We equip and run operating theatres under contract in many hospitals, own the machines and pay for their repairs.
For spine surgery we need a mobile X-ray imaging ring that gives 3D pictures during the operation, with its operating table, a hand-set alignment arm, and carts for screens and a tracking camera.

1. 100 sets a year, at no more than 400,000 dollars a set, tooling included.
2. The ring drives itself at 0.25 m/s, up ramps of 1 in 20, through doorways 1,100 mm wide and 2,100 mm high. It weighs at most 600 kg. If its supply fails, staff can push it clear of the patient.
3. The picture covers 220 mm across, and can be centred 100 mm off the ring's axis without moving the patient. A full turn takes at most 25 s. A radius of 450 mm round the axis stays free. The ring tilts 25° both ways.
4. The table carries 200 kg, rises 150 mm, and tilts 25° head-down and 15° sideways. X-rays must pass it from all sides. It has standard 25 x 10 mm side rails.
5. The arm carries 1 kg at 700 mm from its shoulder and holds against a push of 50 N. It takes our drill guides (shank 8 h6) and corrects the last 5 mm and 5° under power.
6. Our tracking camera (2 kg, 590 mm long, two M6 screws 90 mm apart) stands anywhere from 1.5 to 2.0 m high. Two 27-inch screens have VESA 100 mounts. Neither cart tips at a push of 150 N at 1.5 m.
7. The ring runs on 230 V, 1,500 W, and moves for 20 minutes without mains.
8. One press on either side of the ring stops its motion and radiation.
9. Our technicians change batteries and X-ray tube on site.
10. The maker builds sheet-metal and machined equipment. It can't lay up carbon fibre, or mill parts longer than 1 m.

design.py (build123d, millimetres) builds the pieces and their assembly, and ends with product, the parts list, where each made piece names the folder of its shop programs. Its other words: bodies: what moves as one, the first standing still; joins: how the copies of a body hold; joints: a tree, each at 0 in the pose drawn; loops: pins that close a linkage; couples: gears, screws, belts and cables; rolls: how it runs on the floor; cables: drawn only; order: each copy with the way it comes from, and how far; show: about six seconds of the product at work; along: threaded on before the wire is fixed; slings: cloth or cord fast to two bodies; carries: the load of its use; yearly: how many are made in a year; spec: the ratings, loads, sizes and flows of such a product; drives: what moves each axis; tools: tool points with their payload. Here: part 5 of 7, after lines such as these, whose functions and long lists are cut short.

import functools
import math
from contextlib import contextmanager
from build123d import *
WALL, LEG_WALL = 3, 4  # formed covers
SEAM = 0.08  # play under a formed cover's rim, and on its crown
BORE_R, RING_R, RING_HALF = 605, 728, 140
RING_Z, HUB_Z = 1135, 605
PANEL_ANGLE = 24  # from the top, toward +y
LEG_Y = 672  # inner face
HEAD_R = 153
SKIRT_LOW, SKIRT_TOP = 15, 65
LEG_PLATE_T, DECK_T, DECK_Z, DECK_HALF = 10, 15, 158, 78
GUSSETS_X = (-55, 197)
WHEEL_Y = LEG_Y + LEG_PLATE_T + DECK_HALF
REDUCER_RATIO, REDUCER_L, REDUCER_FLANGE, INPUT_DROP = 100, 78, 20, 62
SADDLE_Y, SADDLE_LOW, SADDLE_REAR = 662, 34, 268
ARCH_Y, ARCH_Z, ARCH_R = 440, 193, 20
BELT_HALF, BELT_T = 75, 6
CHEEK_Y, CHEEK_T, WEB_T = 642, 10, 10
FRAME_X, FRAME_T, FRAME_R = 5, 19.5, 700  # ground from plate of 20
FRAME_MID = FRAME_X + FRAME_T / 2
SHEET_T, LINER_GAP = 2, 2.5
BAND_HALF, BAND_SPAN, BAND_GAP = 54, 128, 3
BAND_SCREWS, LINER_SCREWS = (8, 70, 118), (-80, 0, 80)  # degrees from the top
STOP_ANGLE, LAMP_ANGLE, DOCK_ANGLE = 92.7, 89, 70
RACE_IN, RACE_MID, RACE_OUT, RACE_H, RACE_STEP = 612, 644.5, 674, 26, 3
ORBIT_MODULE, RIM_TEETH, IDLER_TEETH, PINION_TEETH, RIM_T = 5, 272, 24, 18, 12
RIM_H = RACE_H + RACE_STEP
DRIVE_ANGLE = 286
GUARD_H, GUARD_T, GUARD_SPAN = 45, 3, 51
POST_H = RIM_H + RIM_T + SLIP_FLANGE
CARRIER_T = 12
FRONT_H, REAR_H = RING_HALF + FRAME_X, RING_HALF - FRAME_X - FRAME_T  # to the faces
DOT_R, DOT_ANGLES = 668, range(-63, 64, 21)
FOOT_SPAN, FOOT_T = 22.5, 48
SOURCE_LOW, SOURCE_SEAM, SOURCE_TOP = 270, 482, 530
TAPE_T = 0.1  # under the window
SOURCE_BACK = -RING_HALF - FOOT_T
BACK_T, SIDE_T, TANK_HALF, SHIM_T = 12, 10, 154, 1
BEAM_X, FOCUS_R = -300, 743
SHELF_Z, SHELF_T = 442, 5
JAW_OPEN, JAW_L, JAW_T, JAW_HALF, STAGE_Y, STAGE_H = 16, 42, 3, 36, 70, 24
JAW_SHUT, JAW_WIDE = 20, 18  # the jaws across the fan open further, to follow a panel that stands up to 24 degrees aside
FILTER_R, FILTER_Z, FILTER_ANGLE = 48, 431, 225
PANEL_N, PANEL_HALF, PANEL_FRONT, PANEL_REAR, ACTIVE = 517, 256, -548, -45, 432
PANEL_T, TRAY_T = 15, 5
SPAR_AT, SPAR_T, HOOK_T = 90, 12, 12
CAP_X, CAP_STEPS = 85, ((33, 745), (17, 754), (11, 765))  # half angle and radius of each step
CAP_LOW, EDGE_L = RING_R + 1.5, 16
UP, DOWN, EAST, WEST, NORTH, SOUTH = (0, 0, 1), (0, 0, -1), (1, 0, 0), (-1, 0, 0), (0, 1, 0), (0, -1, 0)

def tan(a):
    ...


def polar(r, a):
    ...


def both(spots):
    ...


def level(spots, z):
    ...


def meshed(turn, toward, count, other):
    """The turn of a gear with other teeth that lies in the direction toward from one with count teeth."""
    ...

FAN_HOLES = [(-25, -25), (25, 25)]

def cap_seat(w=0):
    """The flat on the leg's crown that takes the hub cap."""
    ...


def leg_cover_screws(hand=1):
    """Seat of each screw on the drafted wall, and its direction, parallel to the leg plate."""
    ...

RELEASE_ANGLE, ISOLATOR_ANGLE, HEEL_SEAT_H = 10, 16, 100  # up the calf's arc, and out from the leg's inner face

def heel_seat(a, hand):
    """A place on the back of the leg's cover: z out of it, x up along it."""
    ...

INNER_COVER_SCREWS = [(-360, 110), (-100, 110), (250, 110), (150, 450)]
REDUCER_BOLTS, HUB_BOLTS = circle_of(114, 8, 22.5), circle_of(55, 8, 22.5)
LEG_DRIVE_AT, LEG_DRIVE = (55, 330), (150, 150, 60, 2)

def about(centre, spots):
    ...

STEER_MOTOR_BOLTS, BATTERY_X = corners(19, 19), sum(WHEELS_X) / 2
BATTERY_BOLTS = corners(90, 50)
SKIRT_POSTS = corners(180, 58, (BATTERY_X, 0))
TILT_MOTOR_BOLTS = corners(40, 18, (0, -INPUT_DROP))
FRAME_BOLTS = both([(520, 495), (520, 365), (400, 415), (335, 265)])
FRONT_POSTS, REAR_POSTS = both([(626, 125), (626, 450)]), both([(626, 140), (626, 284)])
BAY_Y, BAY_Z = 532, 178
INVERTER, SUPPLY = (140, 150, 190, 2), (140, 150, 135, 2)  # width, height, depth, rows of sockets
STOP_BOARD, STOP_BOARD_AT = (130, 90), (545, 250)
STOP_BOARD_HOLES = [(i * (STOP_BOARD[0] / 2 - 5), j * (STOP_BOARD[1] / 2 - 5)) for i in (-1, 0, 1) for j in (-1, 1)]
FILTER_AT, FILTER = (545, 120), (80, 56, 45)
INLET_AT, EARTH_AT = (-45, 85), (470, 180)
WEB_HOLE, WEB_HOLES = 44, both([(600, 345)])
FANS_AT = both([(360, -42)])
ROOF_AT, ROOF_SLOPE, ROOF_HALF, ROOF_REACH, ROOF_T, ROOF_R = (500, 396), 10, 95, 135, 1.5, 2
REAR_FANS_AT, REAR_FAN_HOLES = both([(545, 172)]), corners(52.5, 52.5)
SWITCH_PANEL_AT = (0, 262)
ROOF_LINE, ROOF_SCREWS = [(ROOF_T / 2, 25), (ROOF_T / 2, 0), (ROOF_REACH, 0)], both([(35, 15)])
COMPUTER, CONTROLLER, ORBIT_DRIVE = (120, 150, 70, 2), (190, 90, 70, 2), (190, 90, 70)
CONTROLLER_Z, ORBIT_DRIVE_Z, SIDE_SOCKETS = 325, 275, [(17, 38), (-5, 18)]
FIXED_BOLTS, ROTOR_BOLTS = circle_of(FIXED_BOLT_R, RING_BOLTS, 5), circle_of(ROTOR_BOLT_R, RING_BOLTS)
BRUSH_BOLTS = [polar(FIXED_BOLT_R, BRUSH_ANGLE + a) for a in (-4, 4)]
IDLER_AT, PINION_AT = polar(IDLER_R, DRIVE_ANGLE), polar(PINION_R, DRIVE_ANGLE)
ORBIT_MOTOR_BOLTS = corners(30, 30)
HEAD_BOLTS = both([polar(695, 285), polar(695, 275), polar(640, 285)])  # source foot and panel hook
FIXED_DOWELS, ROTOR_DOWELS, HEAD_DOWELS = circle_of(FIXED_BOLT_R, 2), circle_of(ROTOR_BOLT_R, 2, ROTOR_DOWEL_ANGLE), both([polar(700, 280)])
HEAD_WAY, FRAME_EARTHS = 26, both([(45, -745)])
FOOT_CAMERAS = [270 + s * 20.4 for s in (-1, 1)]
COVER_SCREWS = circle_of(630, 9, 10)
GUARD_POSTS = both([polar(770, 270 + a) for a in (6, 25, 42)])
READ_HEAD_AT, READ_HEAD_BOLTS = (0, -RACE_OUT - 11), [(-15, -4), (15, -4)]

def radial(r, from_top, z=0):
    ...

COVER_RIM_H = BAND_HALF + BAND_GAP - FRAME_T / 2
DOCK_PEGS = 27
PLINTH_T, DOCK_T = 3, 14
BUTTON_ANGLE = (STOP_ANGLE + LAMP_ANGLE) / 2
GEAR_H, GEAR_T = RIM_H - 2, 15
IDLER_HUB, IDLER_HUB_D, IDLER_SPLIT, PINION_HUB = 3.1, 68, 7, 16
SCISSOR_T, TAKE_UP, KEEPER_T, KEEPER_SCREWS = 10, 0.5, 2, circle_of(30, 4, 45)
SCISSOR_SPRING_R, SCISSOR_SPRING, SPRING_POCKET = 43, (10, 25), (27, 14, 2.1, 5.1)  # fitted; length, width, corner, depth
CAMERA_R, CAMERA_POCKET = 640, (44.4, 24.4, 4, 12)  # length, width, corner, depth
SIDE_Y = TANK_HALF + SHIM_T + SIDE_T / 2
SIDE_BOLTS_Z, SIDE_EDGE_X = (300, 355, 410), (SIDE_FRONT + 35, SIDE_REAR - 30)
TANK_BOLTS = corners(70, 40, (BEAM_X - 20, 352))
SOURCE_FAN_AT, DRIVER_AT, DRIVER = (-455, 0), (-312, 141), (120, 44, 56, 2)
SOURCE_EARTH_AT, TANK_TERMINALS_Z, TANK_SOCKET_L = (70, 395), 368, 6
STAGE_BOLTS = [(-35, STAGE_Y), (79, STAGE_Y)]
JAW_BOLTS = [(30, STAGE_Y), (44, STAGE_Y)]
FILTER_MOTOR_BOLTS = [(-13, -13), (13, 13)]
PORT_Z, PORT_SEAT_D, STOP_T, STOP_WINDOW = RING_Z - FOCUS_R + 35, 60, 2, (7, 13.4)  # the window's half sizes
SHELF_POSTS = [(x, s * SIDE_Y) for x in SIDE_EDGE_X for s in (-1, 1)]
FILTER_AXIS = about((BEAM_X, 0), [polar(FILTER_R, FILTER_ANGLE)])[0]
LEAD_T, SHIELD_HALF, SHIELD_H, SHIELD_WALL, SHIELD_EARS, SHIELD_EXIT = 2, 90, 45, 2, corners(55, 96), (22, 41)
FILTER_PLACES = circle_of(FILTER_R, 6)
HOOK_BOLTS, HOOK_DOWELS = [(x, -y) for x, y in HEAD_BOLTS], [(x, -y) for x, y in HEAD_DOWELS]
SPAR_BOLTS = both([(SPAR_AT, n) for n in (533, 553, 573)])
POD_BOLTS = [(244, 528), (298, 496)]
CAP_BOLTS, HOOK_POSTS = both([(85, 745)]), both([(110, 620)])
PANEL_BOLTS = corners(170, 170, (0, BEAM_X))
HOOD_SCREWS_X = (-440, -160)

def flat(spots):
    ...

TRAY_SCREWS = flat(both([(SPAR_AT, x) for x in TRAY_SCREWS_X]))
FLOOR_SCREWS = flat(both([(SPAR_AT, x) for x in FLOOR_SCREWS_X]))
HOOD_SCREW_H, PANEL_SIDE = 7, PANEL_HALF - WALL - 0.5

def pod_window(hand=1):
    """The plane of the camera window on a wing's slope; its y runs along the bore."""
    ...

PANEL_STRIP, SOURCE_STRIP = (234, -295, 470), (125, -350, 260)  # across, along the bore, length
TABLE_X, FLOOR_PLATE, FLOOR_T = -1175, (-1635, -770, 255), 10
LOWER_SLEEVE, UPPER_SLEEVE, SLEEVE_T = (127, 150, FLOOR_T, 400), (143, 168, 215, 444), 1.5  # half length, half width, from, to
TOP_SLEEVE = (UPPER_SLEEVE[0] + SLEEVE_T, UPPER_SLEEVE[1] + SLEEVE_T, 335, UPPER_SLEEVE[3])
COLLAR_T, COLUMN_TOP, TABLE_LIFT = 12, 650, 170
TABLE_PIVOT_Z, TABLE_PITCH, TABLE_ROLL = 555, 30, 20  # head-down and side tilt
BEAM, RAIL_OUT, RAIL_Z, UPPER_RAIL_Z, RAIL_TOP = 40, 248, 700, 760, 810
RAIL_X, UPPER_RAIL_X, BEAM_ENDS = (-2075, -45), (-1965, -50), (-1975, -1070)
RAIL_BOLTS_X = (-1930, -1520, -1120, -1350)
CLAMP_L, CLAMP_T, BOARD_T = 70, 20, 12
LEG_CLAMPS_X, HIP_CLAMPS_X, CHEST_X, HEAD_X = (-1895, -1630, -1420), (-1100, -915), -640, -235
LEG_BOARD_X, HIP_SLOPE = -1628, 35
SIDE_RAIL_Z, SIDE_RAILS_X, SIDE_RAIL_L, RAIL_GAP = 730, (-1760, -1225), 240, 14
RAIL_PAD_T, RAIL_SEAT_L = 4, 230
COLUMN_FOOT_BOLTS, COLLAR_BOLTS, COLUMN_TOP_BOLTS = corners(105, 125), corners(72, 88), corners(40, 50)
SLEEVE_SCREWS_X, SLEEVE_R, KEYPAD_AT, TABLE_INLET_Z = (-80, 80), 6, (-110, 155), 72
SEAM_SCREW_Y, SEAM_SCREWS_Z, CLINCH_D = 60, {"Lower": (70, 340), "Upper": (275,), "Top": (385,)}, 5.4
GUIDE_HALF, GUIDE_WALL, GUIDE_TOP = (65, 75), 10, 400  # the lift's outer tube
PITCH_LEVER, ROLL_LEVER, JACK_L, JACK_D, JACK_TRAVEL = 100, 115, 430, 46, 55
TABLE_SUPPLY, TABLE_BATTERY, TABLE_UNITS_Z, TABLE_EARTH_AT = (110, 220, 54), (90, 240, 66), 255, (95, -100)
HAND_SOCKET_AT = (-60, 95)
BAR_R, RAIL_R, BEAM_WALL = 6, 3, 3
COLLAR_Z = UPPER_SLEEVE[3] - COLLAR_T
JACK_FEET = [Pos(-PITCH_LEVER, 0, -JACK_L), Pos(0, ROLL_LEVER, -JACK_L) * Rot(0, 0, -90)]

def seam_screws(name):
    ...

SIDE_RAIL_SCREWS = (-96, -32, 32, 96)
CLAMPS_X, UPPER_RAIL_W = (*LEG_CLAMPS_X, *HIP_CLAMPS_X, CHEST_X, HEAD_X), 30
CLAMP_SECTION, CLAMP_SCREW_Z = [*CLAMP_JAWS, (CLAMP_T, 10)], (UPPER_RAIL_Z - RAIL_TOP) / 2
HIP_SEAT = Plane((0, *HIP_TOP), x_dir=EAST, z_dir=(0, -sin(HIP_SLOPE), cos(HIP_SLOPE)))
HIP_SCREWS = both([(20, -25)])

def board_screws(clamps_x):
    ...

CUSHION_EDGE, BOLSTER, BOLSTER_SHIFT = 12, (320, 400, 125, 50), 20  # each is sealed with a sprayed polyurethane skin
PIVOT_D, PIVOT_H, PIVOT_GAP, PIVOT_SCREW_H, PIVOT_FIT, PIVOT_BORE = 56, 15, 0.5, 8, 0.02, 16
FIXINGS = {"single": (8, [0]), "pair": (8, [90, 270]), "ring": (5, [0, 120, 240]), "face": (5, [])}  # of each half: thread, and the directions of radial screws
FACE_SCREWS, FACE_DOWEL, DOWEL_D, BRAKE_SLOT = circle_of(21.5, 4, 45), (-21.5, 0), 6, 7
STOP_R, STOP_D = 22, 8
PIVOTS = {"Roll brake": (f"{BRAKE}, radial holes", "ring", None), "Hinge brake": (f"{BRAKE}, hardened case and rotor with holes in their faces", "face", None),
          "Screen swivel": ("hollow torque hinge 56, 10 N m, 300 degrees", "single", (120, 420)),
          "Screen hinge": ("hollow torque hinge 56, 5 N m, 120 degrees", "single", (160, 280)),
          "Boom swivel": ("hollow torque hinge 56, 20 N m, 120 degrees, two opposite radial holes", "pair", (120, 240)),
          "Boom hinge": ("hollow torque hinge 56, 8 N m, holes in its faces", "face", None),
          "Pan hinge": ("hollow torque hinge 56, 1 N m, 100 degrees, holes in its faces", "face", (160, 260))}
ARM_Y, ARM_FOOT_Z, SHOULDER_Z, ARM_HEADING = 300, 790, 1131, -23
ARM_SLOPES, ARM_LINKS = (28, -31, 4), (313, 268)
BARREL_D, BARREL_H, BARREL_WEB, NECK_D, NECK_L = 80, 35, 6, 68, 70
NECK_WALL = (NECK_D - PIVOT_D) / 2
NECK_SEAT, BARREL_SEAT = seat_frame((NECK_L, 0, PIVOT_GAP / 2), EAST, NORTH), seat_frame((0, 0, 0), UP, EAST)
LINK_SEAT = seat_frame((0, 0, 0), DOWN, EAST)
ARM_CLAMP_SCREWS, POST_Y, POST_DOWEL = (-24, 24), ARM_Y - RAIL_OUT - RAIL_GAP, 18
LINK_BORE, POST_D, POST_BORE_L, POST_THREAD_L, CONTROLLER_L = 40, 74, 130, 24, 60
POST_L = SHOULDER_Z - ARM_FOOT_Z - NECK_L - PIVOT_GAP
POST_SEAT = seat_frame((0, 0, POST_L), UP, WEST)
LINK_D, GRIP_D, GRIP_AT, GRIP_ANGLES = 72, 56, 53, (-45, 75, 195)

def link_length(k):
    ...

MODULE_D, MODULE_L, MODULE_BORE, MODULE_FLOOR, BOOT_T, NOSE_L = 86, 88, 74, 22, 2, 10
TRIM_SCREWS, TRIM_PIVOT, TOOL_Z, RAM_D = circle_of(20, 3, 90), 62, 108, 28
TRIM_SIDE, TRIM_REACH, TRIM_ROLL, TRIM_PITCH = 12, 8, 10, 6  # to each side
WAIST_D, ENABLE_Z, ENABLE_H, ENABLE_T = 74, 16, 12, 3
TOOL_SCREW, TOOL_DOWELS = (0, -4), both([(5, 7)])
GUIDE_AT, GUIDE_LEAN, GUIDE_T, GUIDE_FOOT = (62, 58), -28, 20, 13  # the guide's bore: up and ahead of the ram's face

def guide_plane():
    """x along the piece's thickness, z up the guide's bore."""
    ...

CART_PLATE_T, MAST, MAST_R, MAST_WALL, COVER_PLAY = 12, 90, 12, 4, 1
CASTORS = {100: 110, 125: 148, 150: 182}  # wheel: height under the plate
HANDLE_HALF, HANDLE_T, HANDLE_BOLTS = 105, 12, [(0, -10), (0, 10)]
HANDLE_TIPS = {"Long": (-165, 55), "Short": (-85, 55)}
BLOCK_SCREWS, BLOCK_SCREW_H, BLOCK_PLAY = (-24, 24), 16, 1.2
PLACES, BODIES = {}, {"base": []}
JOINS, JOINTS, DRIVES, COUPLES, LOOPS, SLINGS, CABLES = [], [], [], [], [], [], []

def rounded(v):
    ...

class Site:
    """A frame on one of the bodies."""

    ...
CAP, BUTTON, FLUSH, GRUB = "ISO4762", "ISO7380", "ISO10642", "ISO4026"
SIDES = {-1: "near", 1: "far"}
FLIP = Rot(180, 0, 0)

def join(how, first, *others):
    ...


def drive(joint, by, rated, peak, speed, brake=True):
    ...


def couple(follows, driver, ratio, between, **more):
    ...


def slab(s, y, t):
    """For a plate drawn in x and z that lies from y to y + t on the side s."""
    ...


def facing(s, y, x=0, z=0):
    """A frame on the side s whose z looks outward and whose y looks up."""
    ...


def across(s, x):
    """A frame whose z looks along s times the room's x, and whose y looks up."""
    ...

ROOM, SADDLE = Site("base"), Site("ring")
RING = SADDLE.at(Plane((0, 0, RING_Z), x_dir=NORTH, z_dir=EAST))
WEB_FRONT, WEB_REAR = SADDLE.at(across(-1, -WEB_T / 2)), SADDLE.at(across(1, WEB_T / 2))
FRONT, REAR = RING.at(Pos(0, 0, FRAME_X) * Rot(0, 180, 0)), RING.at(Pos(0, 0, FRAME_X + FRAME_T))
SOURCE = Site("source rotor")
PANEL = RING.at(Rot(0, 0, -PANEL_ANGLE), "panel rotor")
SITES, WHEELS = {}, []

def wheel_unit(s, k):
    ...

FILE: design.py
def leg(s):
    name, hand = SIDES[s], -s
    outward = ROOM.at(facing(s, LEG_Y))
    deck = ROOM.at(Pos(0, s * WHEEL_Y, DECK_Z))
    plate = ROOM.put("Leg plate", slab(s, LEG_Y, LEG_PLATE_T))
    floor = deck.put("Leg deck", side=(0, s, 0))
    join("weld", plate, floor)
    for x in GUSSETS_X:
        place = Plane((x - s * DECK_T / 2, s * (LEG_Y + LEG_PLATE_T), DECK_Z + DECK_T), x_dir=(0, s, 0), z_dir=(s, 0, 0))
        join("weld", ROOM.put("Leg gusset", place, (0, s, 0)), plate, floor)
    for k in (0, 1):
        wheel_unit(s, k)
    deck.put("Battery", Pos(BATTERY_X, 0, 0), DOWN)
    deck.screws(CAP, 6, 30, level(about((BATTERY_X, 0), BATTERY_BOLTS), DECK_T))
    servo = outward.unit("Leg servo drive", LEG_DRIVE, Pos(hand * LEG_DRIVE_AT[0], LEG_DRIVE_AT[1], LEG_PLATE_T))

    hub = outward.at(Pos(0, HUB_Z, LEG_PLATE_T))
    rotor = hub.at(Pos(0, -INPUT_DROP, 0), f"{name} tilt input")
    _, output, crank = hub.step([hub.copy("Tilt reducer case"), hub.at(body="ring").copy("Tilt reducer output"), rotor.copy("Tilt reducer input")])
    hub.screws(CAP, 10, 30, level(REDUCER_BOLTS, REDUCER_FLANGE))
    motor = hub.step([hub.copy("Tilt motor", Pos(0, -INPUT_DROP, REDUCER_L)), rotor.copy("Tilt motor shaft", Pos(0, 0, REDUCER_L))])
    hub.screws(CAP, 6, 18, level(TILT_MOTOR_BOLTS, REDUCER_L + 8))
    couple(rotor.joint(rotor.body, ROOM, axis=(0, 0, s)), "tilt", -REDUCER_RATIO, [crank, output], unit=True)
    if s < 0:  # the far leg's motor runs as its slave and shares the load; a joint takes one drive
        drive("tilt", motor, 980, 1960, 3)

    ROOM.put("Inner leg cover", slab(s, LEG_Y - WALL, WALL), (0, -s, 0))
    outward.screws(BUTTON, 4, 10, [(hand * x, z, -WALL) for x, z in INNER_COVER_SCREWS], DOWN)
    knob, isolator = (outward.at(heel_seat(a, hand)) for a in (RELEASE_ANGLE, ISOLATOR_ANGLE))
    with outward.aside(f"{name} leg cover", travel=300):
        cover = outward.put(f"{name.capitalize()} leg cover")
        knob.put("Release knob", travel=50)
        knob.put("Panel nut", Pos(0, 0, -LEG_WALL - 5.1), DOWN, 50)
        isolator.put("Battery isolator", Pos(0, 0, -LEG_WALL - 0.2), DOWN, 50)
        isolator.put("Panel nut", travel=50)
    for seat, out in leg_cover_screws(hand):
        outward.screws(BUTTON, 4, 12, [seat + out * 3.8 * tan(2)], out)
    seat = cap_seat()
    seat = Plane((hand * seat.origin.X, seat.origin.Y, seat.origin.Z), z_dir=(hand * seat.z_dir.X, seat.z_dir.Y, seat.z_dir.Z))
    join("glue", cover, outward.put("Hub ring", seat, seat.z_dir), outward.put("Hub cap", seat, seat.z_dir))
    deck.standoffs(5, DECK_Z - SKIRT_LOW - WALL, level(SKIRT_POSTS, 0), DOWN)
    deck.put(f"{name.capitalize()} skirt", Pos(0, 0, SKIRT_TOP - DECK_Z) * FLIP, DOWN)
    deck.screws(BUTTON, 5, 10, level(SKIRT_POSTS, SKIRT_LOW - DECK_Z - SEAM), DOWN)
    SITES[name] = (servo, hub, deck, knob, isolator)


def saddle():
    web = SADDLE.put("Saddle web", Plane.YZ.offset(-WEB_T / 2))
    belt = SADDLE.put("Saddle belt", Plane.YZ, DOWN, 300)
    join("weld", web, belt)  # stitched, from both sides in turn
    for s in SIDES:
        join("weld", SADDLE.put("Saddle cheek", slab(s, CHEEK_Y, CHEEK_T), (0, s, 0)), web, belt)
    SADDLE.at(Pos(0, 0, HUB_Z)).joint("tilt", ROOM, (-30, 30), NORTH)
    for s in SIDES:
        with ROOM.aside(f"{SIDES[s]} leg", (0, s, 0), 100):
            leg(s)
        SADDLE.at(facing(s, CHEEK_Y, z=HUB_Z)).screws(CAP, 10, 25, level(HUB_BOLTS, 0), DOWN)
        join("glue", SADDLE.put(f"{SIDES[s].capitalize()} saddle lid", Plane.YZ, UP, 60), f"Saddle cheek-{(s + 3) // 2}")

    inlet = SADDLE.at(facing(1, ARCH_Y, *INLET_AT))
    inlet.put("Mains inlet", FLIP, DOWN, 40)
    nut = inlet.put("Panel nut", Pos(0, 0, BELT_T), UP, 40)
    join("press", nut, inlet.put("Inlet boot", Pos(0, 0, BELT_T), UP, 40))
    for y, x in FANS_AT:
        seat = SADDLE.at(Pos(x, y, ARCH_Z + BELT_T))
        seat.put("Fan")
        seat.screws(CAP, 4, 30, level(FAN_HOLES, 25))
    SITES["inverter"] = WEB_REAR.unit("Inverter", INVERTER, Pos(-BAY_Y, BAY_Z))
    SITES["supply"] = WEB_REAR.unit("Power supply", SUPPLY, Pos(BAY_Y, BAY_Z))
    SITES["computer"] = WEB_FRONT.unit("Computer", COMPUTER, Pos(BAY_Y, BAY_Z))
    SITES["filter"] = WEB_FRONT.unit("Mains filter", FILTER, Pos(-FILTER_AT[0], FILTER_AT[1]))
    SITES["earth"] = WEB_FRONT.at(Pos(-EARTH_AT[0], EARTH_AT[1]) * Rot(0, 0, -90)).earth()
    WEB_FRONT.step([WEB_FRONT.copy("Web grommet", Pos(spot)) for spot in WEB_HOLES], UP, 15)
    board_seat = WEB_FRONT.at(Pos(-STOP_BOARD_AT[0], STOP_BOARD_AT[1]))
    board_seat.standoffs(3, 10, level(STOP_BOARD_HOLES, 0))
    SITES["board"] = board_seat.at(Pos(0, 0, 10))
    SITES["board"].put("Stop board")
    SITES["board"].screws(CAP, 3, 8, level(STOP_BOARD_HOLES, 1.6))


def orbit(face, name, turn, height, post, cover):
    """One side of the ring frame: bearing, toothed rim, slip ring, carrier, drive and cover."""
    rotor = face.at(Rot(0, 0, turn), f"{name} rotor")
    _, race = face.step([face.copy("Orbit bearing inner"), rotor.copy("Orbit bearing outer")])
    rotor.dowels(8, 30, level(ROTOR_DOWELS, RIM_H + 15), race)
    face.screws(CAP, 8, 30, level(FIXED_BOLTS, RACE_H - 9))
    face.put("Read head", Pos(*READ_HEAD_AT))
    face.screws(CAP, 4, 25, level(about(READ_HEAD_AT, READ_HEAD_BOLTS), 18))
    rim = rotor.put("Gear rim", Pos(0, 0, RIM_H))
    face.step([rotor.copy("Slip ring", Pos(0, 0, RIM_H + RIM_T)), face.copy("Brush block", Pos(0, 0, RACE_H))])
    face.screws(CAP, 5, 16, level(BRUSH_BOLTS, RACE_H + 6))

    idler_turn = meshed(turn, DRIVE_ANGLE, RIM_TEETH, IDLER_TEETH)
    pinion_turn = meshed(idler_turn, DRIVE_ANGLE, IDLER_TEETH, PINION_TEETH) % (360 / PINION_TEETH) + 260  # set screw downward
    seat = face.at(Pos(*PINION_AT, -FRAME_T))
    shaft = seat.at(Rot(0, 0, pinion_turn), f"{name} pinion")
    motor = seat.step([seat.copy("Orbit motor"), shaft.copy("Orbit motor shaft")], DOWN)
    seat.screws(CAP, 6, 30, level(ORBIT_MOTOR_BOLTS, FRAME_T))
    pinion = shaft.put("Orbit pinion", Pos(0, 0, FRAME_T + GEAR_H))
    shaft.screws(GRUB, 6, 10, [(22.5, 0, FRAME_T + GEAR_H - 8)], EAST)
    stud = face.at(Pos(*IDLER_AT))
    wheel = stud.at(Rot(0, 0, idler_turn), f"{name} idler")
    with stud.aside(f"{name} idler"):
        half = wheel.at(Pos(0, 0, GEAR_H) * Rot(0, 0, -TAKE_UP / 2))
        idler = half.put("Idler")
        half.step([half.copy("Scissor spring", Rot(0, 0, a) * Plane((SCISSOR_SPRING_R, -SCISSOR_SPRING[1] / 2, IDLER_SPLIT), z_dir=NORTH).location) for a in range(0, 360, 90)], DOWN, 20)
        half.put("Scissor ring", Pos(0, 0, IDLER_SPLIT - SCISSOR_T - 0.05) * Rot(0, 0, TAKE_UP), DOWN, 30)
        half.put("Ring keeper", Pos(0, 0, -IDLER_HUB - KEEPER_T), DOWN, 20)
        half.screws(BUTTON, 3, 8, level(KEEPER_SCREWS, -IDLER_HUB - KEEPER_T), DOWN)
        rings = stud.step([stud.copy("Idler bearing inner", Pos(0, 0, GEAR_H)), wheel.copy("Idler bearing outer", Pos(0, 0, GEAR_H))])
        join("press", idler, rings[1])
        stud.put("Idler stud", side=DOWN)
    stud.put("Idler washer", Pos(0, 0, GEAR_H + GEAR_T), UP, 10)
    stud.screws(CAP, 12, 90, [(0, 0, GEAR_H + GEAR_T + 4)])
    stud.put("Idler washer", Pos(0, 0, -FRAME_T) * FLIP, DOWN, 30)
    stud.put("Nut", Pos(0, 0, -FRAME_T - 4) * FLIP, DOWN, 30)

    rotor.step([rotor.copy(post, Pos(x, y, POST_H)) for x, y in ROTOR_BOLTS])
    carrier = rotor.put("Carrier", Pos(0, 0, height - WALL - CARRIER_T))
    rotor.screws(FLUSH, 8, int(height) - 15, level(ROTOR_BOLTS, height - WALL))
    rotor.dowels(8, 24, level(HEAD_DOWELS, height + 10), carrier)
    rotor.put(cover, Pos(0, 0, COVER_RIM_H))
    rotor.screws(FLUSH, 3, 10, level(COVER_SCREWS, height))
    join("glue", carrier, *rotor.step([rotor.copy("Head spacer", Pos(x, y, height - WALL)) for x, y in HEAD_BOLTS]))
    axis = (0, 0, face.way(UP).X)  # along the room's x
    joint = rotor.joint(f"{name} orbit", RING, (-360, 360), axis)
    couple(wheel.joint(wheel.body, RING, axis=axis), joint, -RIM_TEETH / IDLER_TEETH, [idler, rim])
    couple(shaft.joint(shaft.body, RING, axis=axis), wheel.body, -IDLER_TEETH / PINION_TEETH, [pinion, idler])
    drive(joint, motor, 800, 2000, 20)
    SITES[name] = (face, rotor, seat)
    return rotor.at(Pos(0, 0, height)), f"{cover}-1"


def on_band(a, lift=0):
    return Plane(radial(RING_R + lift, a), x_dir=radial(1, a + 90), z_dir=radial(1, a))


def ring():
    frame = RING.put("Ring frame", Pos(0, 0, FRAME_X))
    RING.dowels(8, 50, level(FIXED_DOWELS, FRAME_MID + 25), frame)
    SITES["frame earths"] = [FRONT.at(Pos(spot) * Rot(0, 0, 180)).earth() for spot in FRAME_EARTHS]
    front, cover = orbit(FRONT, "source", 0, FRONT_H, "Front post", "Front ring cover")
    orbit(REAR, "panel", 180 - PANEL_ANGLE, REAR_H, "Rear post", "Rear ring cover")
    REAR.standoffs(5, GUARD_H, level(GUARD_POSTS, 0))
    REAR.put("Gear guard", Pos(0, 0, GUARD_H))
    REAR.screws(BUTTON, 5, 10, level(GUARD_POSTS, GUARD_H + GUARD_T))
    for piece in front.step([front.copy("Light ring"), *(front.copy("Marker dot", Pos(radial(DOT_R, a))) for a in DOT_ANGLES)]):
        join("glue", piece, cover)
    for turn in (0, 180):
        half = RING.at(Rot(0, 0, turn))
        half.put("Bore liner", side=DOWN, travel=400)
        for a in LINER_SCREWS:
            half.screws(BUTTON, 4, 10, [radial(BORE_R, a, FRAME_MID)], radial(-1, a))
    for turn in (0, 180):
        band = RING.at(Pos(0, 0, FRAME_MID) * Rot(0, turn, 0))
        with band.aside(f"band {turn}", radial(1, BAND_SPAN / 2), 300):
            band.put("Rim band")
            band.put("Button plinth", on_band(BUTTON_ANGLE), radial(1, BUTTON_ANGLE), 20)
            for piece, a in (("Stop button", STOP_ANGLE), ("Radiation lamp", LAMP_ANGLE)):
                band.put(piece, on_band(a, PLINTH_T), radial(1, a), 60)
                band.put("Panel nut", on_band(a, -SHEET_T - 5.15), radial(-1, a), 60)
        seat = band.at(on_band(DOCK_ANGLE))
        dock = seat.put("Tablet dock", travel=20)
        join("glue", dock, *seat.step([seat.copy("Dock peg", Pos(x, 0, 4)) for x in (-DOCK_PEGS, DOCK_PEGS)], UP, 20))
        for a in BAND_SCREWS:
            lift = 4 * (a == DOCK_ANGLE)
            band.screws(BUTTON, 4, 12 + lift, [radial(RING_R + lift, a)], radial(1, a))
    SITES["controller"] = FRONT.unit("Controller", CONTROLLER, Pos(0, CONTROLLER_Z - RING_Z) * Rot(0, 0, 180))
    SITES["orbit drive"] = REAR.unit("Orbit servo drive", ORBIT_DRIVE, Pos(0, ORBIT_DRIVE_Z - RING_Z))
    return front


def saddle_covers():
    for s in SIDES:
        for face in (WEB_FRONT, REAR.at(Pos(0, -RING_Z))):
            seat = face.at(Pos(s * ROOF_AT[0], ROOF_AT[1]) * Rot(0, 0, s * ROOF_SLOPE))
            seat.put("Drip roof", Rot(0, -90, 0))
            seat.screws(CAP, 5, 10, level(ROOF_SCREWS, ROOF_T))
    reach = HEAD_R - WALL - WEB_T // 2
    WEB_FRONT.standoffs(5, reach, level(FRONT_POSTS, 0))
    SADDLE.put("Front saddle cover", across(-1, -BELT_HALF), WEST, 500)
    WEB_FRONT.screws(BUTTON, 5, 10, level(FRONT_POSTS, reach + WALL))
    reach = SADDLE_REAR - WALL - WEB_T // 2
    for z in (0, reach // 2):
        WEB_REAR.standoffs(5, reach // 2, level(REAR_POSTS, z))
    back = SITES["saddle back"] = SADDLE.at(across(1, SADDLE_REAR))
    with back.aside("rear saddle cover", UP, 300):
        cover = SADDLE.put("Rear saddle cover", across(1, BELT_HALF))
        for centre in REAR_FANS_AT:
            fan = back.at(Pos(*centre, -WALL - 25))
            fan.put("Rear fan", side=DOWN)
            fan.screws(BUTTON, 4, 35, level(REAR_FAN_HOLES, 25 + WALL))
            fan.step([fan.copy("Nut M4", Pos(spot) * FLIP) for spot in REAR_FAN_HOLES], DOWN, 15)
        join("glue", cover, back.put("Switch panel", Pos(SWITCH_PANEL_AT), UP, 20))
    WEB_REAR.screws(BUTTON, 5, 10, level(REAR_POSTS, reach + WALL))


def collimator():
    shelf = SOURCE.at(Pos(0, 0, SHELF_Z))
    top = shelf.at(Pos(0, 0, SHELF_T))
    plate = shelf.put("Collimator shelf")
    join("glue", plate, shelf.put("Filter shield", Pos(BEAM_X, 0), DOWN, 40))
    seat = top.at(Pos(*FILTER_AXIS))
    shaft = seat.at(Rot(0, 0, FILTER_ANGLE - 180), "filter wheel")
    motor = seat.step([seat.copy("Filter motor"), shaft.copy("Filter motor shaft")])
    seat.screws(CAP, 3, 8, level(FILTER_MOTOR_BOLTS, -SHELF_T), DOWN)
    disc = shaft.at(Pos(0, 0, FILTER_Z - SHELF_Z - SHELF_T))
    with disc.aside("filter wheel", DOWN):
        wheel = disc.put("Filter wheel")
        filters = ["Aluminium filter", "Thin copper filter", "Medium copper filter", "Thick copper filter", "Bow tie filter"]
        join("glue", wheel, *disc.step([disc.copy(piece, Pos(x, y, 3) * Rot(0, 0, 60 * k + 60 - FILTER_ANGLE + 180))
                                       for k, (piece, (x, y)) in enumerate(zip(filters, FILTER_PLACES[1:]))]))
    disc.screws(GRUB, 3, 6, [(8, 0, 6.5)], EAST)
    join("glue", plate, shelf.put("Filter skirt", Pos(BEAM_X, 0), DOWN, 40))
    drive(shaft.joint("filter wheel", SOURCE, (-180, 180)), motor, 0.08, 0.1, 90, False)
    for k, a in enumerate((0, 180, 90, 270)):
        stage = top.at(Pos(BEAM_X, 0) * Rot(0, 0, a))
        jaw = stage.at(body=f"jaw {k + 1}")
        parts = stage.step([stage.copy("Jaw stage"), jaw.copy("Jaw carriage")])
        stage.screws(CAP, 3, 8, level(STAGE_BOLTS, 3))
        lift = 8 * (k > 1)
        if lift:
            jaw.put("Jaw shim", Pos(0, 0, STAGE_H))
        with jaw.aside(jaw.body):
            join("glue", jaw.put("Jaw", Pos(0, 0, STAGE_H + lift)), jaw.put("Jaw blade", Pos(0, 0, STAGE_H + lift + JAW_T)))
        jaw.screws(CAP, 3, 8 + lift, level(JAW_BOLTS, STAGE_H + lift + JAW_T))
        drive(jaw.joint(jaw.body, SOURCE, (-JAW_WIDE * (k > 1), JAW_SHUT), WEST, "slide"), parts, 30, 40, 20, False)
    hood = top.at(Pos(BEAM_X, 0))
    with hood.aside("collimator hood", UP, 60):
        join("glue", hood.put("Collimator hood"), hood.put("Hood lining", side=DOWN, travel=60))
    hood.screws(BUTTON, 4, 8, level(SHIELD_EARS, 3))
    top.put("Fan", Pos(*SOURCE_FAN_AT))
    top.screws(CAP, 4, 30, level(about(SOURCE_FAN_AT, FAN_HOLES), 25))
    SITES["driver"] = top.unit("Collimator driver", DRIVER, Pos(*DRIVER_AT) * Rot(0, 0, 180))


def source(face):
    with face.aside("source foot"):
        foot = face.put("Source foot")
        join("glue", foot, *face.step([face.copy("Camera", Pos(*polar(CAMERA_R, a), FOOT_T - CAMERA_POCKET[3]) * Rot(0, 0, a + 90)) for a in FOOT_CAMERAS]))
    back = SOURCE.at(across(-1, SOURCE_BACK))
    with back.aside("source frame"):
        back.put("Source back")
        SOURCE.step([SOURCE.copy("Source side", slab(s, TANK_HALF + SHIM_T, SIDE_T)) for s in SIDES], WEST)
        back.screws(FLUSH, 6, 25, level(both([(SIDE_Y, z) for z in SIDE_BOLTS_Z]), 0), DOWN)
    face.screws(CAP, 8, 75, level(HEAD_BOLTS, FOOT_T + BACK_T))
    SITES["source earth"] = back.at(Pos(*SOURCE_EARTH_AT, BACK_T) * Rot(0, 0, 180)).earth()
    tank = SOURCE.put("Xray tank", side=WEST, travel=400)
    for s in SIDES:
        SOURCE.put("Tank shim", slab(s, TANK_HALF, SHIM_T), WEST, 300)
        SOURCE.screws(CAP, 8, 22, [(x, s * (SIDE_Y + SIDE_T / 2), z) for x, z in TANK_BOLTS], (0, s, 0))
    join("glue", tank, SOURCE.put("Beam stop", Pos(BEAM_X, 0, PORT_Z - STOP_T), UP, 20))
    with SOURCE.aside("collimator", UP, 150):
        collimator()
    SOURCE.standoffs(4, SOURCE_TOP - WALL - SHELF_Z - SHELF_T, level(SHELF_POSTS, SHELF_Z + SHELF_T))
    SOURCE.put("Source tub", Pos(0, 0, SOURCE_SEAM) * FLIP, WEST, 400)
    SOURCE.screws(BUTTON, 5, 12, level(SHELF_POSTS, SOURCE_LOW), DOWN)
    with SOURCE.aside("source lid", UP, 100):
        lid = SOURCE.put("Source lid", Pos(0, 0, SOURCE_SEAM + 1))
        join("glue", lid, *SOURCE.step([SOURCE.copy("Source guard", Pos(SOURCE_STRIP[1], s * SOURCE_STRIP[0], SOURCE_TOP - WALL - 1) * Rot(0, 0, 90)) for s in SIDES], DOWN, 60))
    SOURCE.screws(FLUSH, 4, 10, level(SHELF_POSTS, SOURCE_TOP))
    join("glue", lid, SOURCE.put("Source window", Pos(0, 0, SOURCE_TOP + TAPE_T), UP, 20))

def panel():
    rear = RING_HALF + HOOK_T
    with PANEL.aside("panel hook", UP, 250):
        PANEL.put("Panel hook", Pos(0, 0, RING_HALF))
        cap = PANEL.put("Rim cap", Pos(0, 0, CAP_X), DOWN)
        PANEL.screws(FLUSH, 5, 22, level(CAP_BOLTS, rear))
        for s in SIDES:
            half, r = CAP_STEPS[0]
            end = Plane(radial((CAP_LOW + r) / 2, s * half, (CAP_X + RING_HALF) / 2), x_dir=UP, z_dir=radial(1, s * (half + 90)))
            join("glue", cap, PANEL.put("Contact edge", end, end.z_dir, 20))
        for s in SIDES:
            with PANEL.aside(f"{SIDES[s]} pod", DOWN):
                pod = PANEL.put(f"{SIDES[s].capitalize()} camera pod")
                PANEL.inserts(5, [(s * x, y, RING_HALF) for x, y in POD_BOLTS], pod)
                join("glue", pod, PANEL.put("Wing camera", pod_window(s), pod_window(s).z_dir, 30))
            PANEL.screws(FLUSH, 5, 20, [(s * x, y, rear) for x, y in POD_BOLTS])
    PANEL.screws(CAP, 8, 25, level(HOOK_BOLTS, rear))
    layer = PANEL.at(Plane((0, PANEL_N, 0), x_dir=EAST, z_dir=NORTH))
    with PANEL.aside("panel arm", DOWN, 400):
        layer.put("Panel tray", Pos(0, 0, PANEL_T))
        layer.step([PANEL.copy("Panel spar", Plane((s * SPAR_AT + SPAR_T / 2, 0, 0), x_dir=UP, z_dir=WEST)) for s in SIDES])
        layer.screws(FLUSH, 5, 12, level(TRAY_SCREWS, PANEL_T), DOWN)
        detector = layer.put("Flat panel", side=DOWN)
        join("glue", detector, *layer.step([layer.copy("Panel guard", Pos(s * PANEL_STRIP[0], -PANEL_STRIP[1]) * FLIP) for s in SIDES], DOWN, 20))
        layer.screws(FLUSH, 4, 12, level(flat(PANEL_BOLTS), PANEL_T + TRAY_T))
        layer.put("Arm floor", side=DOWN)
        layer.screws(FLUSH, 4, 10, level(FLOOR_SCREWS, 0), DOWN)
        layer.put("Panel hood")
        for s in SIDES:
            layer.screws(BUTTON, 3, 10, [(s * (PANEL_HALF - (HOOD_SCREW_H - 2.85) * tan(1.2)), -x, HOOD_SCREW_H) for x in HOOD_SCREWS_X], (s, 0, 0))
    PANEL.screws(FLUSH, 6, 25, level(SPAR_BOLTS, rear))
    PANEL.standoffs(5, 30, level(HOOK_POSTS, rear))
    PANEL.put("Hook cover", Pos(0, 0, rear))
    PANEL.screws(BUTTON, 5, 10, level(HOOK_POSTS, rear + 30 + WALL + SEAM))


def robot():
    saddle()
    with ROOM.aside("ring", UP, 700):
        face = ring()
    WEB_FRONT.screws(CAP, 10, 25, level(FRAME_BOLTS, 0))
    saddle_covers()
    source(face)
    panel()


def pivot_screws(seat, kind, wall, host=None):
    """What fixes half a pivot in its pocket; a brake also has a dowel."""
    fixing = PIVOTS[kind][1]
    d, angles = FIXINGS[fixing]
    length = max(k for k in (12, 16, 20, 25) if k <= wall + 10)
    if fixing == "ring":
        seat.dowels(DOWEL_D, 16, [(-PIVOT_D / 2 - wall, 0, -PIVOT_SCREW_H)], host, WEST, pull=True)
    elif kind == "Hinge brake":
        seat.dowels(DOWEL_D, 16, [(*FACE_DOWEL, -PIVOT_H - wall)], host, DOWN, pull=True)
    for a in angles:
        seat.screws(FLUSH if fixing == "ring" else BUTTON, d, length, [(*polar(PIVOT_D / 2 + wall, a), -PIVOT_SCREW_H)], (*polar(1, a), 0))
    if fixing == "face":
        seat.screws(FLUSH, d, length, level(FACE_SCREWS, -PIVOT_H - wall), DOWN)


def last(piece):
    return f"{piece}-{len(PLACES[piece])}"


@contextmanager
def pivot(name, kind, fixed, moving, walls, span=None, hosts=(None, None), **more):
    """A pivot between two pockets; the piece with the moving pocket is put within."""
    rotor, stops = moving.at(Pos(0, 0, PIVOT_GAP) * FLIP), PIVOTS[kind][2]
    pair = fixed.step([fixed.copy(kind), rotor.copy(f"{kind} rotor")], UP, 25)
    if stops:
        rotor.dowels(STOP_D, 18, [(-STOP_R, 0, PIVOT_H)], pair[1])
        turn = (math.degrees(math.atan2(moving.way(EAST).dot(fixed.way(NORTH)), moving.way(EAST).dot(fixed.way(EAST)))) - stops[0]) % 360
        span = (round(-turn, 1), round(stops[1] - stops[0] - turn, 1))
    if hosts[0]:
        BRAKES.append(fixed)
    pivot_screws(fixed, kind, walls[0], hosts[0] and last(hosts[0]))
    yield lambda piece, site: fixed.step([site.copy(piece)], UP, 25)[0]
    pivot_screws(moving, kind, walls[1], hosts[1] and last(hosts[1]))
    fixed.at(body=moving.body).joint(name, fixed, span, holds_by=pair, **more)


RAM, TOP = Site("table ram"), Site("table top")
FOLD = 95  # of an arm's hinge, from straight
ARM_SITES, BRAKES = [], []


def trim_module(housing):
    """The motors that set the guide on its planned line, once the brakes hold the arm near it."""
    shell = housing.put("Module housing")
    join("glue", shell, housing.put("Enabling band", Pos(0, 0, ENABLE_Z), DOWN, 40))
    stages = [housing, *(housing.at(Pos(0, 0, TRIM_PIVOT), f"trim {name}") for name in ("side", "roll", "pitch", "reach"))]
    parts = housing.step([housing.at(body=stage.body).copy(f"Trim {piece}") for stage, piece in zip(stages, ("base", "slide", "turntable", "cradle", "ram"))], UP, 80)
    housing.screws(FLUSH, 4, 12, level(TRIM_SCREWS, PIVOT_H), DOWN)
    for k, (kind, axis, reach) in enumerate((("slide", EAST, TRIM_SIDE), ("hinge", UP, TRIM_ROLL), ("hinge", EAST, TRIM_PITCH), ("slide", UP, TRIM_REACH))):
        rated = 100 if kind == "slide" else 5
        drive(stages[k + 1].joint(stages[k + 1].body, stages[k], (-reach, reach), axis, kind), parts[k:k + 2], rated, 2 * rated, 5)
    boot = housing.put("Module boot", Pos(0, 0, MODULE_L), UP, 25)
    join("glue", boot, shell, housing.put("Module nose", Pos(0, 0, MODULE_L + BOOT_T), UP, 25))
    SLINGS.append([boot, housing.body, stages[-1].body])
    return housing.at(Pos(0, 0, TOOL_Z), stages[-1].body)


def arm(x):
    side = TOP.at(Pos(x, RAIL_OUT + RAIL_GAP, SIDE_RAIL_Z))
    post = TOP.at(Pos(x, ARM_Y, ARM_FOOT_Z))
    with side.aside("arm foot", EAST, 170):
        clamp = side.put("Arm clamp")
        post.dowels(8, 24, [(POST_DOWEL, 0, 12)], clamp)
        tube = post.put("Arm post")
        post.screws(CAP, 10, 50, [(0, 0, -30)], DOWN)
    side.thumb_screws(10, 20, [(k, 30, 0) for k in ARM_CLAMP_SCREWS], NORTH)
    join("glue", tube, post.put("Arm controller", Pos(0, 0, POST_L - POST_BORE_L), UP, POST_BORE_L + 5))
    post.put("Socket", facing(1, POST_D / 2, z=POST_L - 30), NORTH, 20)
    SITES["arm post"] = post
    hinge = TOP.at(Pos(x, ARM_Y, SHOULDER_Z) * Rot(0, 0, ARM_HEADING) * Plane.XZ.location)
    slope, link = 90, None
    upright_first, straight_first = {"arm shoulder": 90 - ARM_SLOPES[0]}, {"arm elbow": ARM_SLOPES[0] - ARM_SLOPES[1]}  # to clear the table
    for k, (name, piece) in enumerate((("shoulder", "Upper arm"), ("elbow", "Forearm"), ("wrist", "Module housing"))):
        before = hinge.at(Rot(0, 0, slope + 180) * Pos(0, 0, -PIVOT_GAP / 2), f"arm {2 * k + 1}")
        if link:
            pivot_screws(before.at(NECK_SEAT), "Roll brake", NECK_WALL, link.step([before.copy("Knuckle")], UP, 25)[0])
        else:
            with pivot("arm base", "Roll brake", post.at(POST_SEAT), before.at(NECK_SEAT), ((POST_D - PIVOT_D) / 2, NECK_WALL), (-170, 170), ("Arm post", "Knuckle"), after=upright_first) as put:
                put("Knuckle", before)
        bend, slope, halves = ARM_SLOPES[k] - slope, ARM_SLOPES[k], [last("Knuckle")]
        after = hinge.at(Rot(0, 0, slope) * FLIP * Pos(0, 0, -PIVOT_GAP / 2), f"arm {2 * k + 2}")
        with pivot(f"arm {name}", "Hinge brake", before.at(BARREL_SEAT), after.at(BARREL_SEAT), (BARREL_WEB, BARREL_WEB), (-FOLD - bend, FOLD - bend), ("Knuckle", "Knuckle"),
                   after=upright_first if k else straight_first) as put:
            halves.append(put("Knuckle", after))
        for half, site in zip(halves, (before, after)):
            join("glue", half, site.put("Pivot cap", Pos(0, 0, -BARREL_H) * FLIP, DOWN, 10))
        link = hinge.at(Rot(0, 0, slope) * Plane((NECK_L + PIVOT_GAP, 0, 0), x_dir=UP, z_dir=EAST).location, f"arm {2 * k + 3}")
        with pivot(f"arm {name} roll", "Roll brake", after.at(NECK_SEAT), link.at(LINK_SEAT), (NECK_WALL, (LINK_D - PIVOT_D) / 2 if k < 2 else NECK_WALL), (-170, 170), ("Knuckle", piece),
                   after=upright_first) as put:
            if k < 2:
                tube = put(piece, link)
            else:
                with link.aside("arm module", UP, 25):
                    ram = trim_module(link.at(Rot(0, 0, 180)))
        ARM_SITES.append((before, after, link))
        if k < 2:
            for a in GRIP_ANGLES:
                join("glue", tube, link.at(Rot(0, 0, a)).put("Grip switch", Pos(0, 0, link_length(k) - GRIP_AT), EAST, 20))
            hinge = hinge.at(Pos(*polar(ARM_LINKS[k], slope)))
    ram.dowels(4, 12, level(TOOL_DOWELS, 5), "Trim ram-1")
    tool = ram.at(Plane((0, 0, 0), x_dir=NORTH, z_dir=EAST))
    tool.put("Tool guide", side=NORTH, travel=20)
    ram.screws(CAP, 6, 25, [(*TOOL_SCREW, GUIDE_FOOT)])
    tool.put("Drill guide", guide_plane(), guide_plane().z_dir)
    tool.thumb_screws(4, 10, [(*GUIDE_AT, 14)])
    return tool


def sleeve_screws(site, size, z):
    for s in SIDES:
        site.screws(BUTTON, 4, 10, [(x, s * size[1], z) for x in SLEEVE_SCREWS_X], (0, s, 0))


def sleeve(site, size, piece, turn, seam_rows=()):
    """Half a sleeve, with the nuts for its seam strips."""
    half = site.at(Rot(0, 0, turn))
    name = half.put(piece, Pos(0, 0, (size[2] + size[3]) / 2), NORTH)
    for s in (SIDES if seam_rows else ()):
        seats = [Plane((s * (size[0] - SLEEVE_T), SEAM_SCREW_Y, z), z_dir=(-s, 0, 0)) for z in seam_rows]
        join("press", name, *half.step([half.copy("Clinch nut", seat) for seat in seats], (-s, 0, 0), 10))
    return name


def seam_strips(site, size, name, screw=8):
    for s in SIDES:
        strip = site.at(across(s, s * size[0]))
        strip.put(f"{name} seam strip", travel=10)
        strip.screws(BUTTON, 4, screw, level(seam_screws(name), 2))


def column_foot(foot):
    """Supply and battery on the lift's tube, and the lower sleeve round them."""
    down = Pos(0, TABLE_UNITS_Z) * Rot(0, 0, 180)
    SITES["table supply"] = foot.at(across(1, GUIDE_HALF[0])).unit("Table supply", TABLE_SUPPLY, down)
    SITES["table battery"] = foot.at(facing(-1, GUIDE_HALF[1])).unit("Table battery", TABLE_BATTERY, down)
    SITES["table earth"] = foot.at(Pos(*TABLE_EARTH_AT, FLOOR_T + 24) * Rot(0, 0, 90)).earth()
    end = foot.at(across(-1, -LOWER_SLEEVE[0]))
    with foot.aside("inlet sleeve", NORTH):
        far = sleeve(foot, LOWER_SLEEVE, "Inlet sleeve", 0, SEAM_SCREWS_Z["Lower"])
        end.put("Mains inlet", Pos(KEYPAD_AT[0], TABLE_INLET_Z), UP, 40)
        end.put("Panel nut", Pos(KEYPAD_AT[0], TABLE_INLET_Z, -SLEEVE_T - 5), DOWN, 40)
        join("glue", far, end.put("Table keypad", Pos(*KEYPAD_AT), UP, 20))
    with foot.aside("lower sleeve", SOUTH):
        sleeve(foot, LOWER_SLEEVE, "Lower sleeve", 180, SEAM_SCREWS_Z["Lower"])
    sleeve_screws(foot, LOWER_SLEEVE, FLOOR_T + 12)
    seam_strips(foot, LOWER_SLEEVE, "Lower")


def tilt_head(ram):
    """The cardan with its two jacks. The roll jack's upper ball lies on the pitch axis."""
    base, cross, fork = (ram.at(Pos(0, 0, TABLE_PIVOT_Z), body) for body in (RAM.body, "table cross", TOP.body))
    tubes = [base.at(foot, f"{name} jack") for name, foot in zip(("pitch", "roll"), JACK_FEET)]
    rods = [base.at(Pos(foot.position) * Pos(0, 0, JACK_L), f"{tube.body} rod") for tube, foot in zip(tubes, JACK_FEET)]
    jacks = [[tube.copy("Tilt jack"), rod.copy("Tilt jack rod")] for tube, rod in zip(tubes, rods)]
    base.step([base.copy("Tilt head base"), cross.copy("Tilt head cross"), fork.copy("Tilt head fork"), *jacks[0], *jacks[1]], UP, 400)
    ram.screws(CAP, 10, 40, level(COLLAR_BOLTS, UPPER_SLEEVE[3] + COLLAR_T))
    drive(cross.joint("table pitch", RAM, (-TABLE_PITCH, TABLE_PITCH), NORTH, after={"table lift": TABLE_LIFT}), jacks[0], 1000, 2000, 3)
    drive(fork.joint("table roll", cross, (-TABLE_ROLL, TABLE_ROLL), EAST), jacks[1], 600, 1200, 3)
    tubes[0].joint(tubes[0].body, RAM, axis=NORTH)
    tubes[1].joint(tubes[1].body, RAM, (-4, 4), kind="ball")
    for tube, rod in zip(tubes, rods):
        rod.joint(rod.body, tube, (-JACK_TRAVEL, JACK_TRAVEL), kind="slide")
    LOOPS.append({"between": [rods[0].body, cross.body], "at": rounded(rods[0].point(0, 0, 0)), "axis": list(NORTH)})
    LOOPS.append({"between": [rods[1].body, fork.body], "at": rounded(rods[1].point(0, 0, 0)), "axis": list(NORTH), "type": "ball"})
    SITES["jacks"] = tubes


def table():
    foot, ram, head = (site.at(Pos(TABLE_X, 0)) for site in (ROOM, RAM, TOP))
    foot.put("Floor plate")
    column = foot.step([foot.copy("Lift column"), ram.copy("Lift ram")])
    foot.screws(FLUSH, 10, 25, level(COLUMN_FOOT_BOLTS, 0), DOWN)
    drive(ram.joint("table lift", ROOM, (0, TABLE_LIFT), kind="slide"), column, 4000, 4000, 15)
    column_foot(foot)
    collar = ram.put("Column collar", Pos(0, 0, COLLAR_Z), UP, 300)
    tilt_head(ram)
    for turn, name, way in ((0, "far", NORTH), (180, "near", SOUTH)):
        with ram.aside(f"{name} upper sleeve", way):
            sleeve(ram, UPPER_SLEEVE, "Upper sleeve", turn, SEAM_SCREWS_Z["Upper"] + SEAM_SCREWS_Z["Top"])
    for turn in (0, 180):
        sleeve(ram, TOP_SLEEVE, "Top sleeve", turn)
    sleeve_screws(ram, TOP_SLEEVE, COLLAR_Z + COLLAR_T / 2)
    seam_strips(ram, UPPER_SLEEVE, "Upper")
    seam_strips(ram, TOP_SLEEVE, "Top", 10)  # through both sleeves
    bellows = ram.put("Bellows", Pos(0, 0, UPPER_SLEEVE[3]), UP, 300)
    with head.aside("table head"):
        plate = head.put("Table head", Pos(0, 0, COLUMN_TOP))
        for s in SIDES:
            beam = TOP.put("Side beam", Pos(0, s * (RAIL_OUT - BEAM / 2), RAIL_Z - BEAM / 2))
            side = head.at(facing(s, RAIL_OUT, z=RAIL_Z - 68))
            cheek = side.put("Head cheek")
            join("weld", plate, beam, cheek)
            join("weld", beam, cheek)
            for x, out in zip(BEAM_ENDS, (WEST, EAST)):
                TOP.plug("Beam plug", beam, (x, s * (RAIL_OUT - BEAM / 2), RAIL_Z - BEAM / 2), out)
            join("glue", cheek, side.put("Head cover", Pos(0, 0, 4)))
    head.screws(CAP, 10, 25, level(COLUMN_TOP_BOLTS, COLUMN_TOP + FLOOR_T))
    head.put("Socket", Pos(*HAND_SOCKET_AT, COLUMN_TOP + FLOOR_T), UP, 20)
    join("glue", bellows, collar, plate)
    SLINGS.append([bellows, RAM.body, TOP.body])

    for s in SIDES:
        y = s * (RAIL_OUT - BEAM / 2)
        rail = TOP.put("Frame rail", Pos(0, y, SIDE_RAIL_Z))
        TOP.screws(CAP, 8, 20, [(x, y, RAIL_Z - BEAM_WALL) for x in RAIL_BOLTS_X], DOWN, 150)
        join("glue", rail, TOP.put("Upper rail", Pos(0, s * (RAIL_OUT - UPPER_RAIL_W / 2), (UPPER_RAIL_Z + RAIL_TOP) / 2)))
        TOP.put("Rail coupling", Pos(RAIL_X[1], y, SIDE_RAIL_Z), EAST, 60)
        TOP.screws(CAP, 8, 65, [(RAIL_X[1] + 45, y, SIDE_RAIL_Z)], EAST)
        for x in SIDE_RAILS_X:
            side = TOP.at(Pos(x, s * (RAIL_OUT + RAIL_GAP + 5), SIDE_RAIL_Z) * Rot(0, 0, 90 - 90 * s))
            face = side.at(facing(1, -5 - RAIL_GAP))
            pad = face.put("Rail pad", travel=40)
            join("glue", rail, pad, face.put("Rail nut bar", Pos(0, 0, -BEAM) * FLIP, DOWN, 40))
            join("glue", pad, face.put("Rail spacer", Pos(0, 0, RAIL_PAD_T), travel=40))
            side.put("Side rail", side=NORTH)
            side.screws(FLUSH, 8, 80, [(k, 5, 0) for k in SIDE_RAIL_SCREWS], NORTH)
    hook = SITES["hand control"] = TOP.at(Pos(SIDE_RAILS_X[0], RAIL_OUT + RAIL_GAP + 5, SIDE_RAIL_Z))
    join("clamp", hook.put("Hand control", travel=150), f"Side rail-{len(SIDE_RAILS_X) + 1}")
    tool = arm(SIDE_RAILS_X[1])
    for s in SIDES:
        for x in CLAMPS_X:
            side = TOP.at(Pos(x, s * RAIL_OUT, RAIL_TOP) * Rot(0, 0, 90 - 90 * s))
            side.put("Hip clamp" if x in HIP_CLAMPS_X else "Board clamp", travel=100)
            side.thumb_screws(8, 25, [(0, 25, CLAMP_SCREW_Z)], NORTH)
            if x in HIP_CLAMPS_X:
                seat = side.at(HIP_SEAT)
                plate = seat.put("Hip board", travel=20)
                seat.screws(FLUSH, 5, 20, level(HIP_SCREWS, BOARD_T))
                join("glue", plate, seat.put("Hip cushion", Pos(0, -85, BOARD_T), travel=20))
    bridge = TOP.at(Pos(RAIL_X[0] - 20, 0, SIDE_RAIL_Z) * Rot(0, 0, 90))
    bridge.put("Foot bridge", side=NORTH)
    bridge.screws(CAP, 8, 60, [(s * (RAIL_OUT - BEAM / 2), 20, 0) for s in SIDES], NORTH)
    for piece, x, clamps, cushions in (("Leg board", LEG_BOARD_X, LEG_CLAMPS_X, {-153: "Leg cushion", 153: "Leg cushion"}),
                                       ("Pad board", CHEST_X, [CHEST_X], {BOLSTER_SHIFT: "Chest cushion"}), ("Pad board", HEAD_X, [HEAD_X], {0: "Head cushion"})):
        seat = TOP.at(Pos(0, 0, RAIL_TOP + 10))
        plate = seat.put(piece, Pos(x, 0))
        seat.screws(FLUSH, 5, 20, level(board_screws(clamps), BOARD_T))
        join("glue", plate, *(seat.put(cushion, Pos(x + k, 0, BOARD_T)) for k, cushion in cushions.items()))
    return tool


def castors(cart, size, d, spots, turns):
    for spot, turn in zip(spots, turns):
        stem = cart.at(Pos(*spot, CASTORS[d]))
        fork = stem.at(Rot(0, 0, turn), f"castor {sum(j['name'].startswith('castor') for j in JOINTS) + 1}")
        stem.step([stem.copy(f"{size} castor stem"), fork.copy(f"{size} castor")], DOWN, 20)
        fork.joint(fork.body, ROOM)


def nut_plate(site, wall, tube, side):
    """Stuck to the inside of a tube's wall, near its end."""
    join("glue", site.put("Nut plate", wall, side, 120), tube)


def handle(cart, x, z, holes, kind, screw):
    seat = cart.at(Pos(x - 12.5, 0, z))
    seat.put("Handle bridge", Rot(0, 0, 90), WEST)
    seat.screws(CAP, 6, screw, [(-12.5, s * holes, 0) for s in SIDES], WEST)
    for s in SIDES:
        if s > 0:
            seat.put("Handle grip", slab(-1, 0, 0).location * Pos(*HANDLE_TIPS[kind]), WEST)
        seat.put(f"{kind} handle arm", slab(s, HANDLE_HALF, HANDLE_T), (0, s, 0), 50)
    for s in SIDES:
        seat.screws(BUTTON, 5, 22, [(u, s * (HANDLE_HALF + HANDLE_T), v) for u, v in (*HANDLE_BOLTS, HANDLE_TIPS[kind])], (0, s, 0))


def mast_end(seat):
    """A pivot block in a mast's end."""
    seat.put("Pivot block", travel=40)
    seat.screws(BUTTON, 5, 12, [(MAST / 2, y, -BLOCK_SCREW_H) for y in BLOCK_SCREWS], EAST)
    return seat
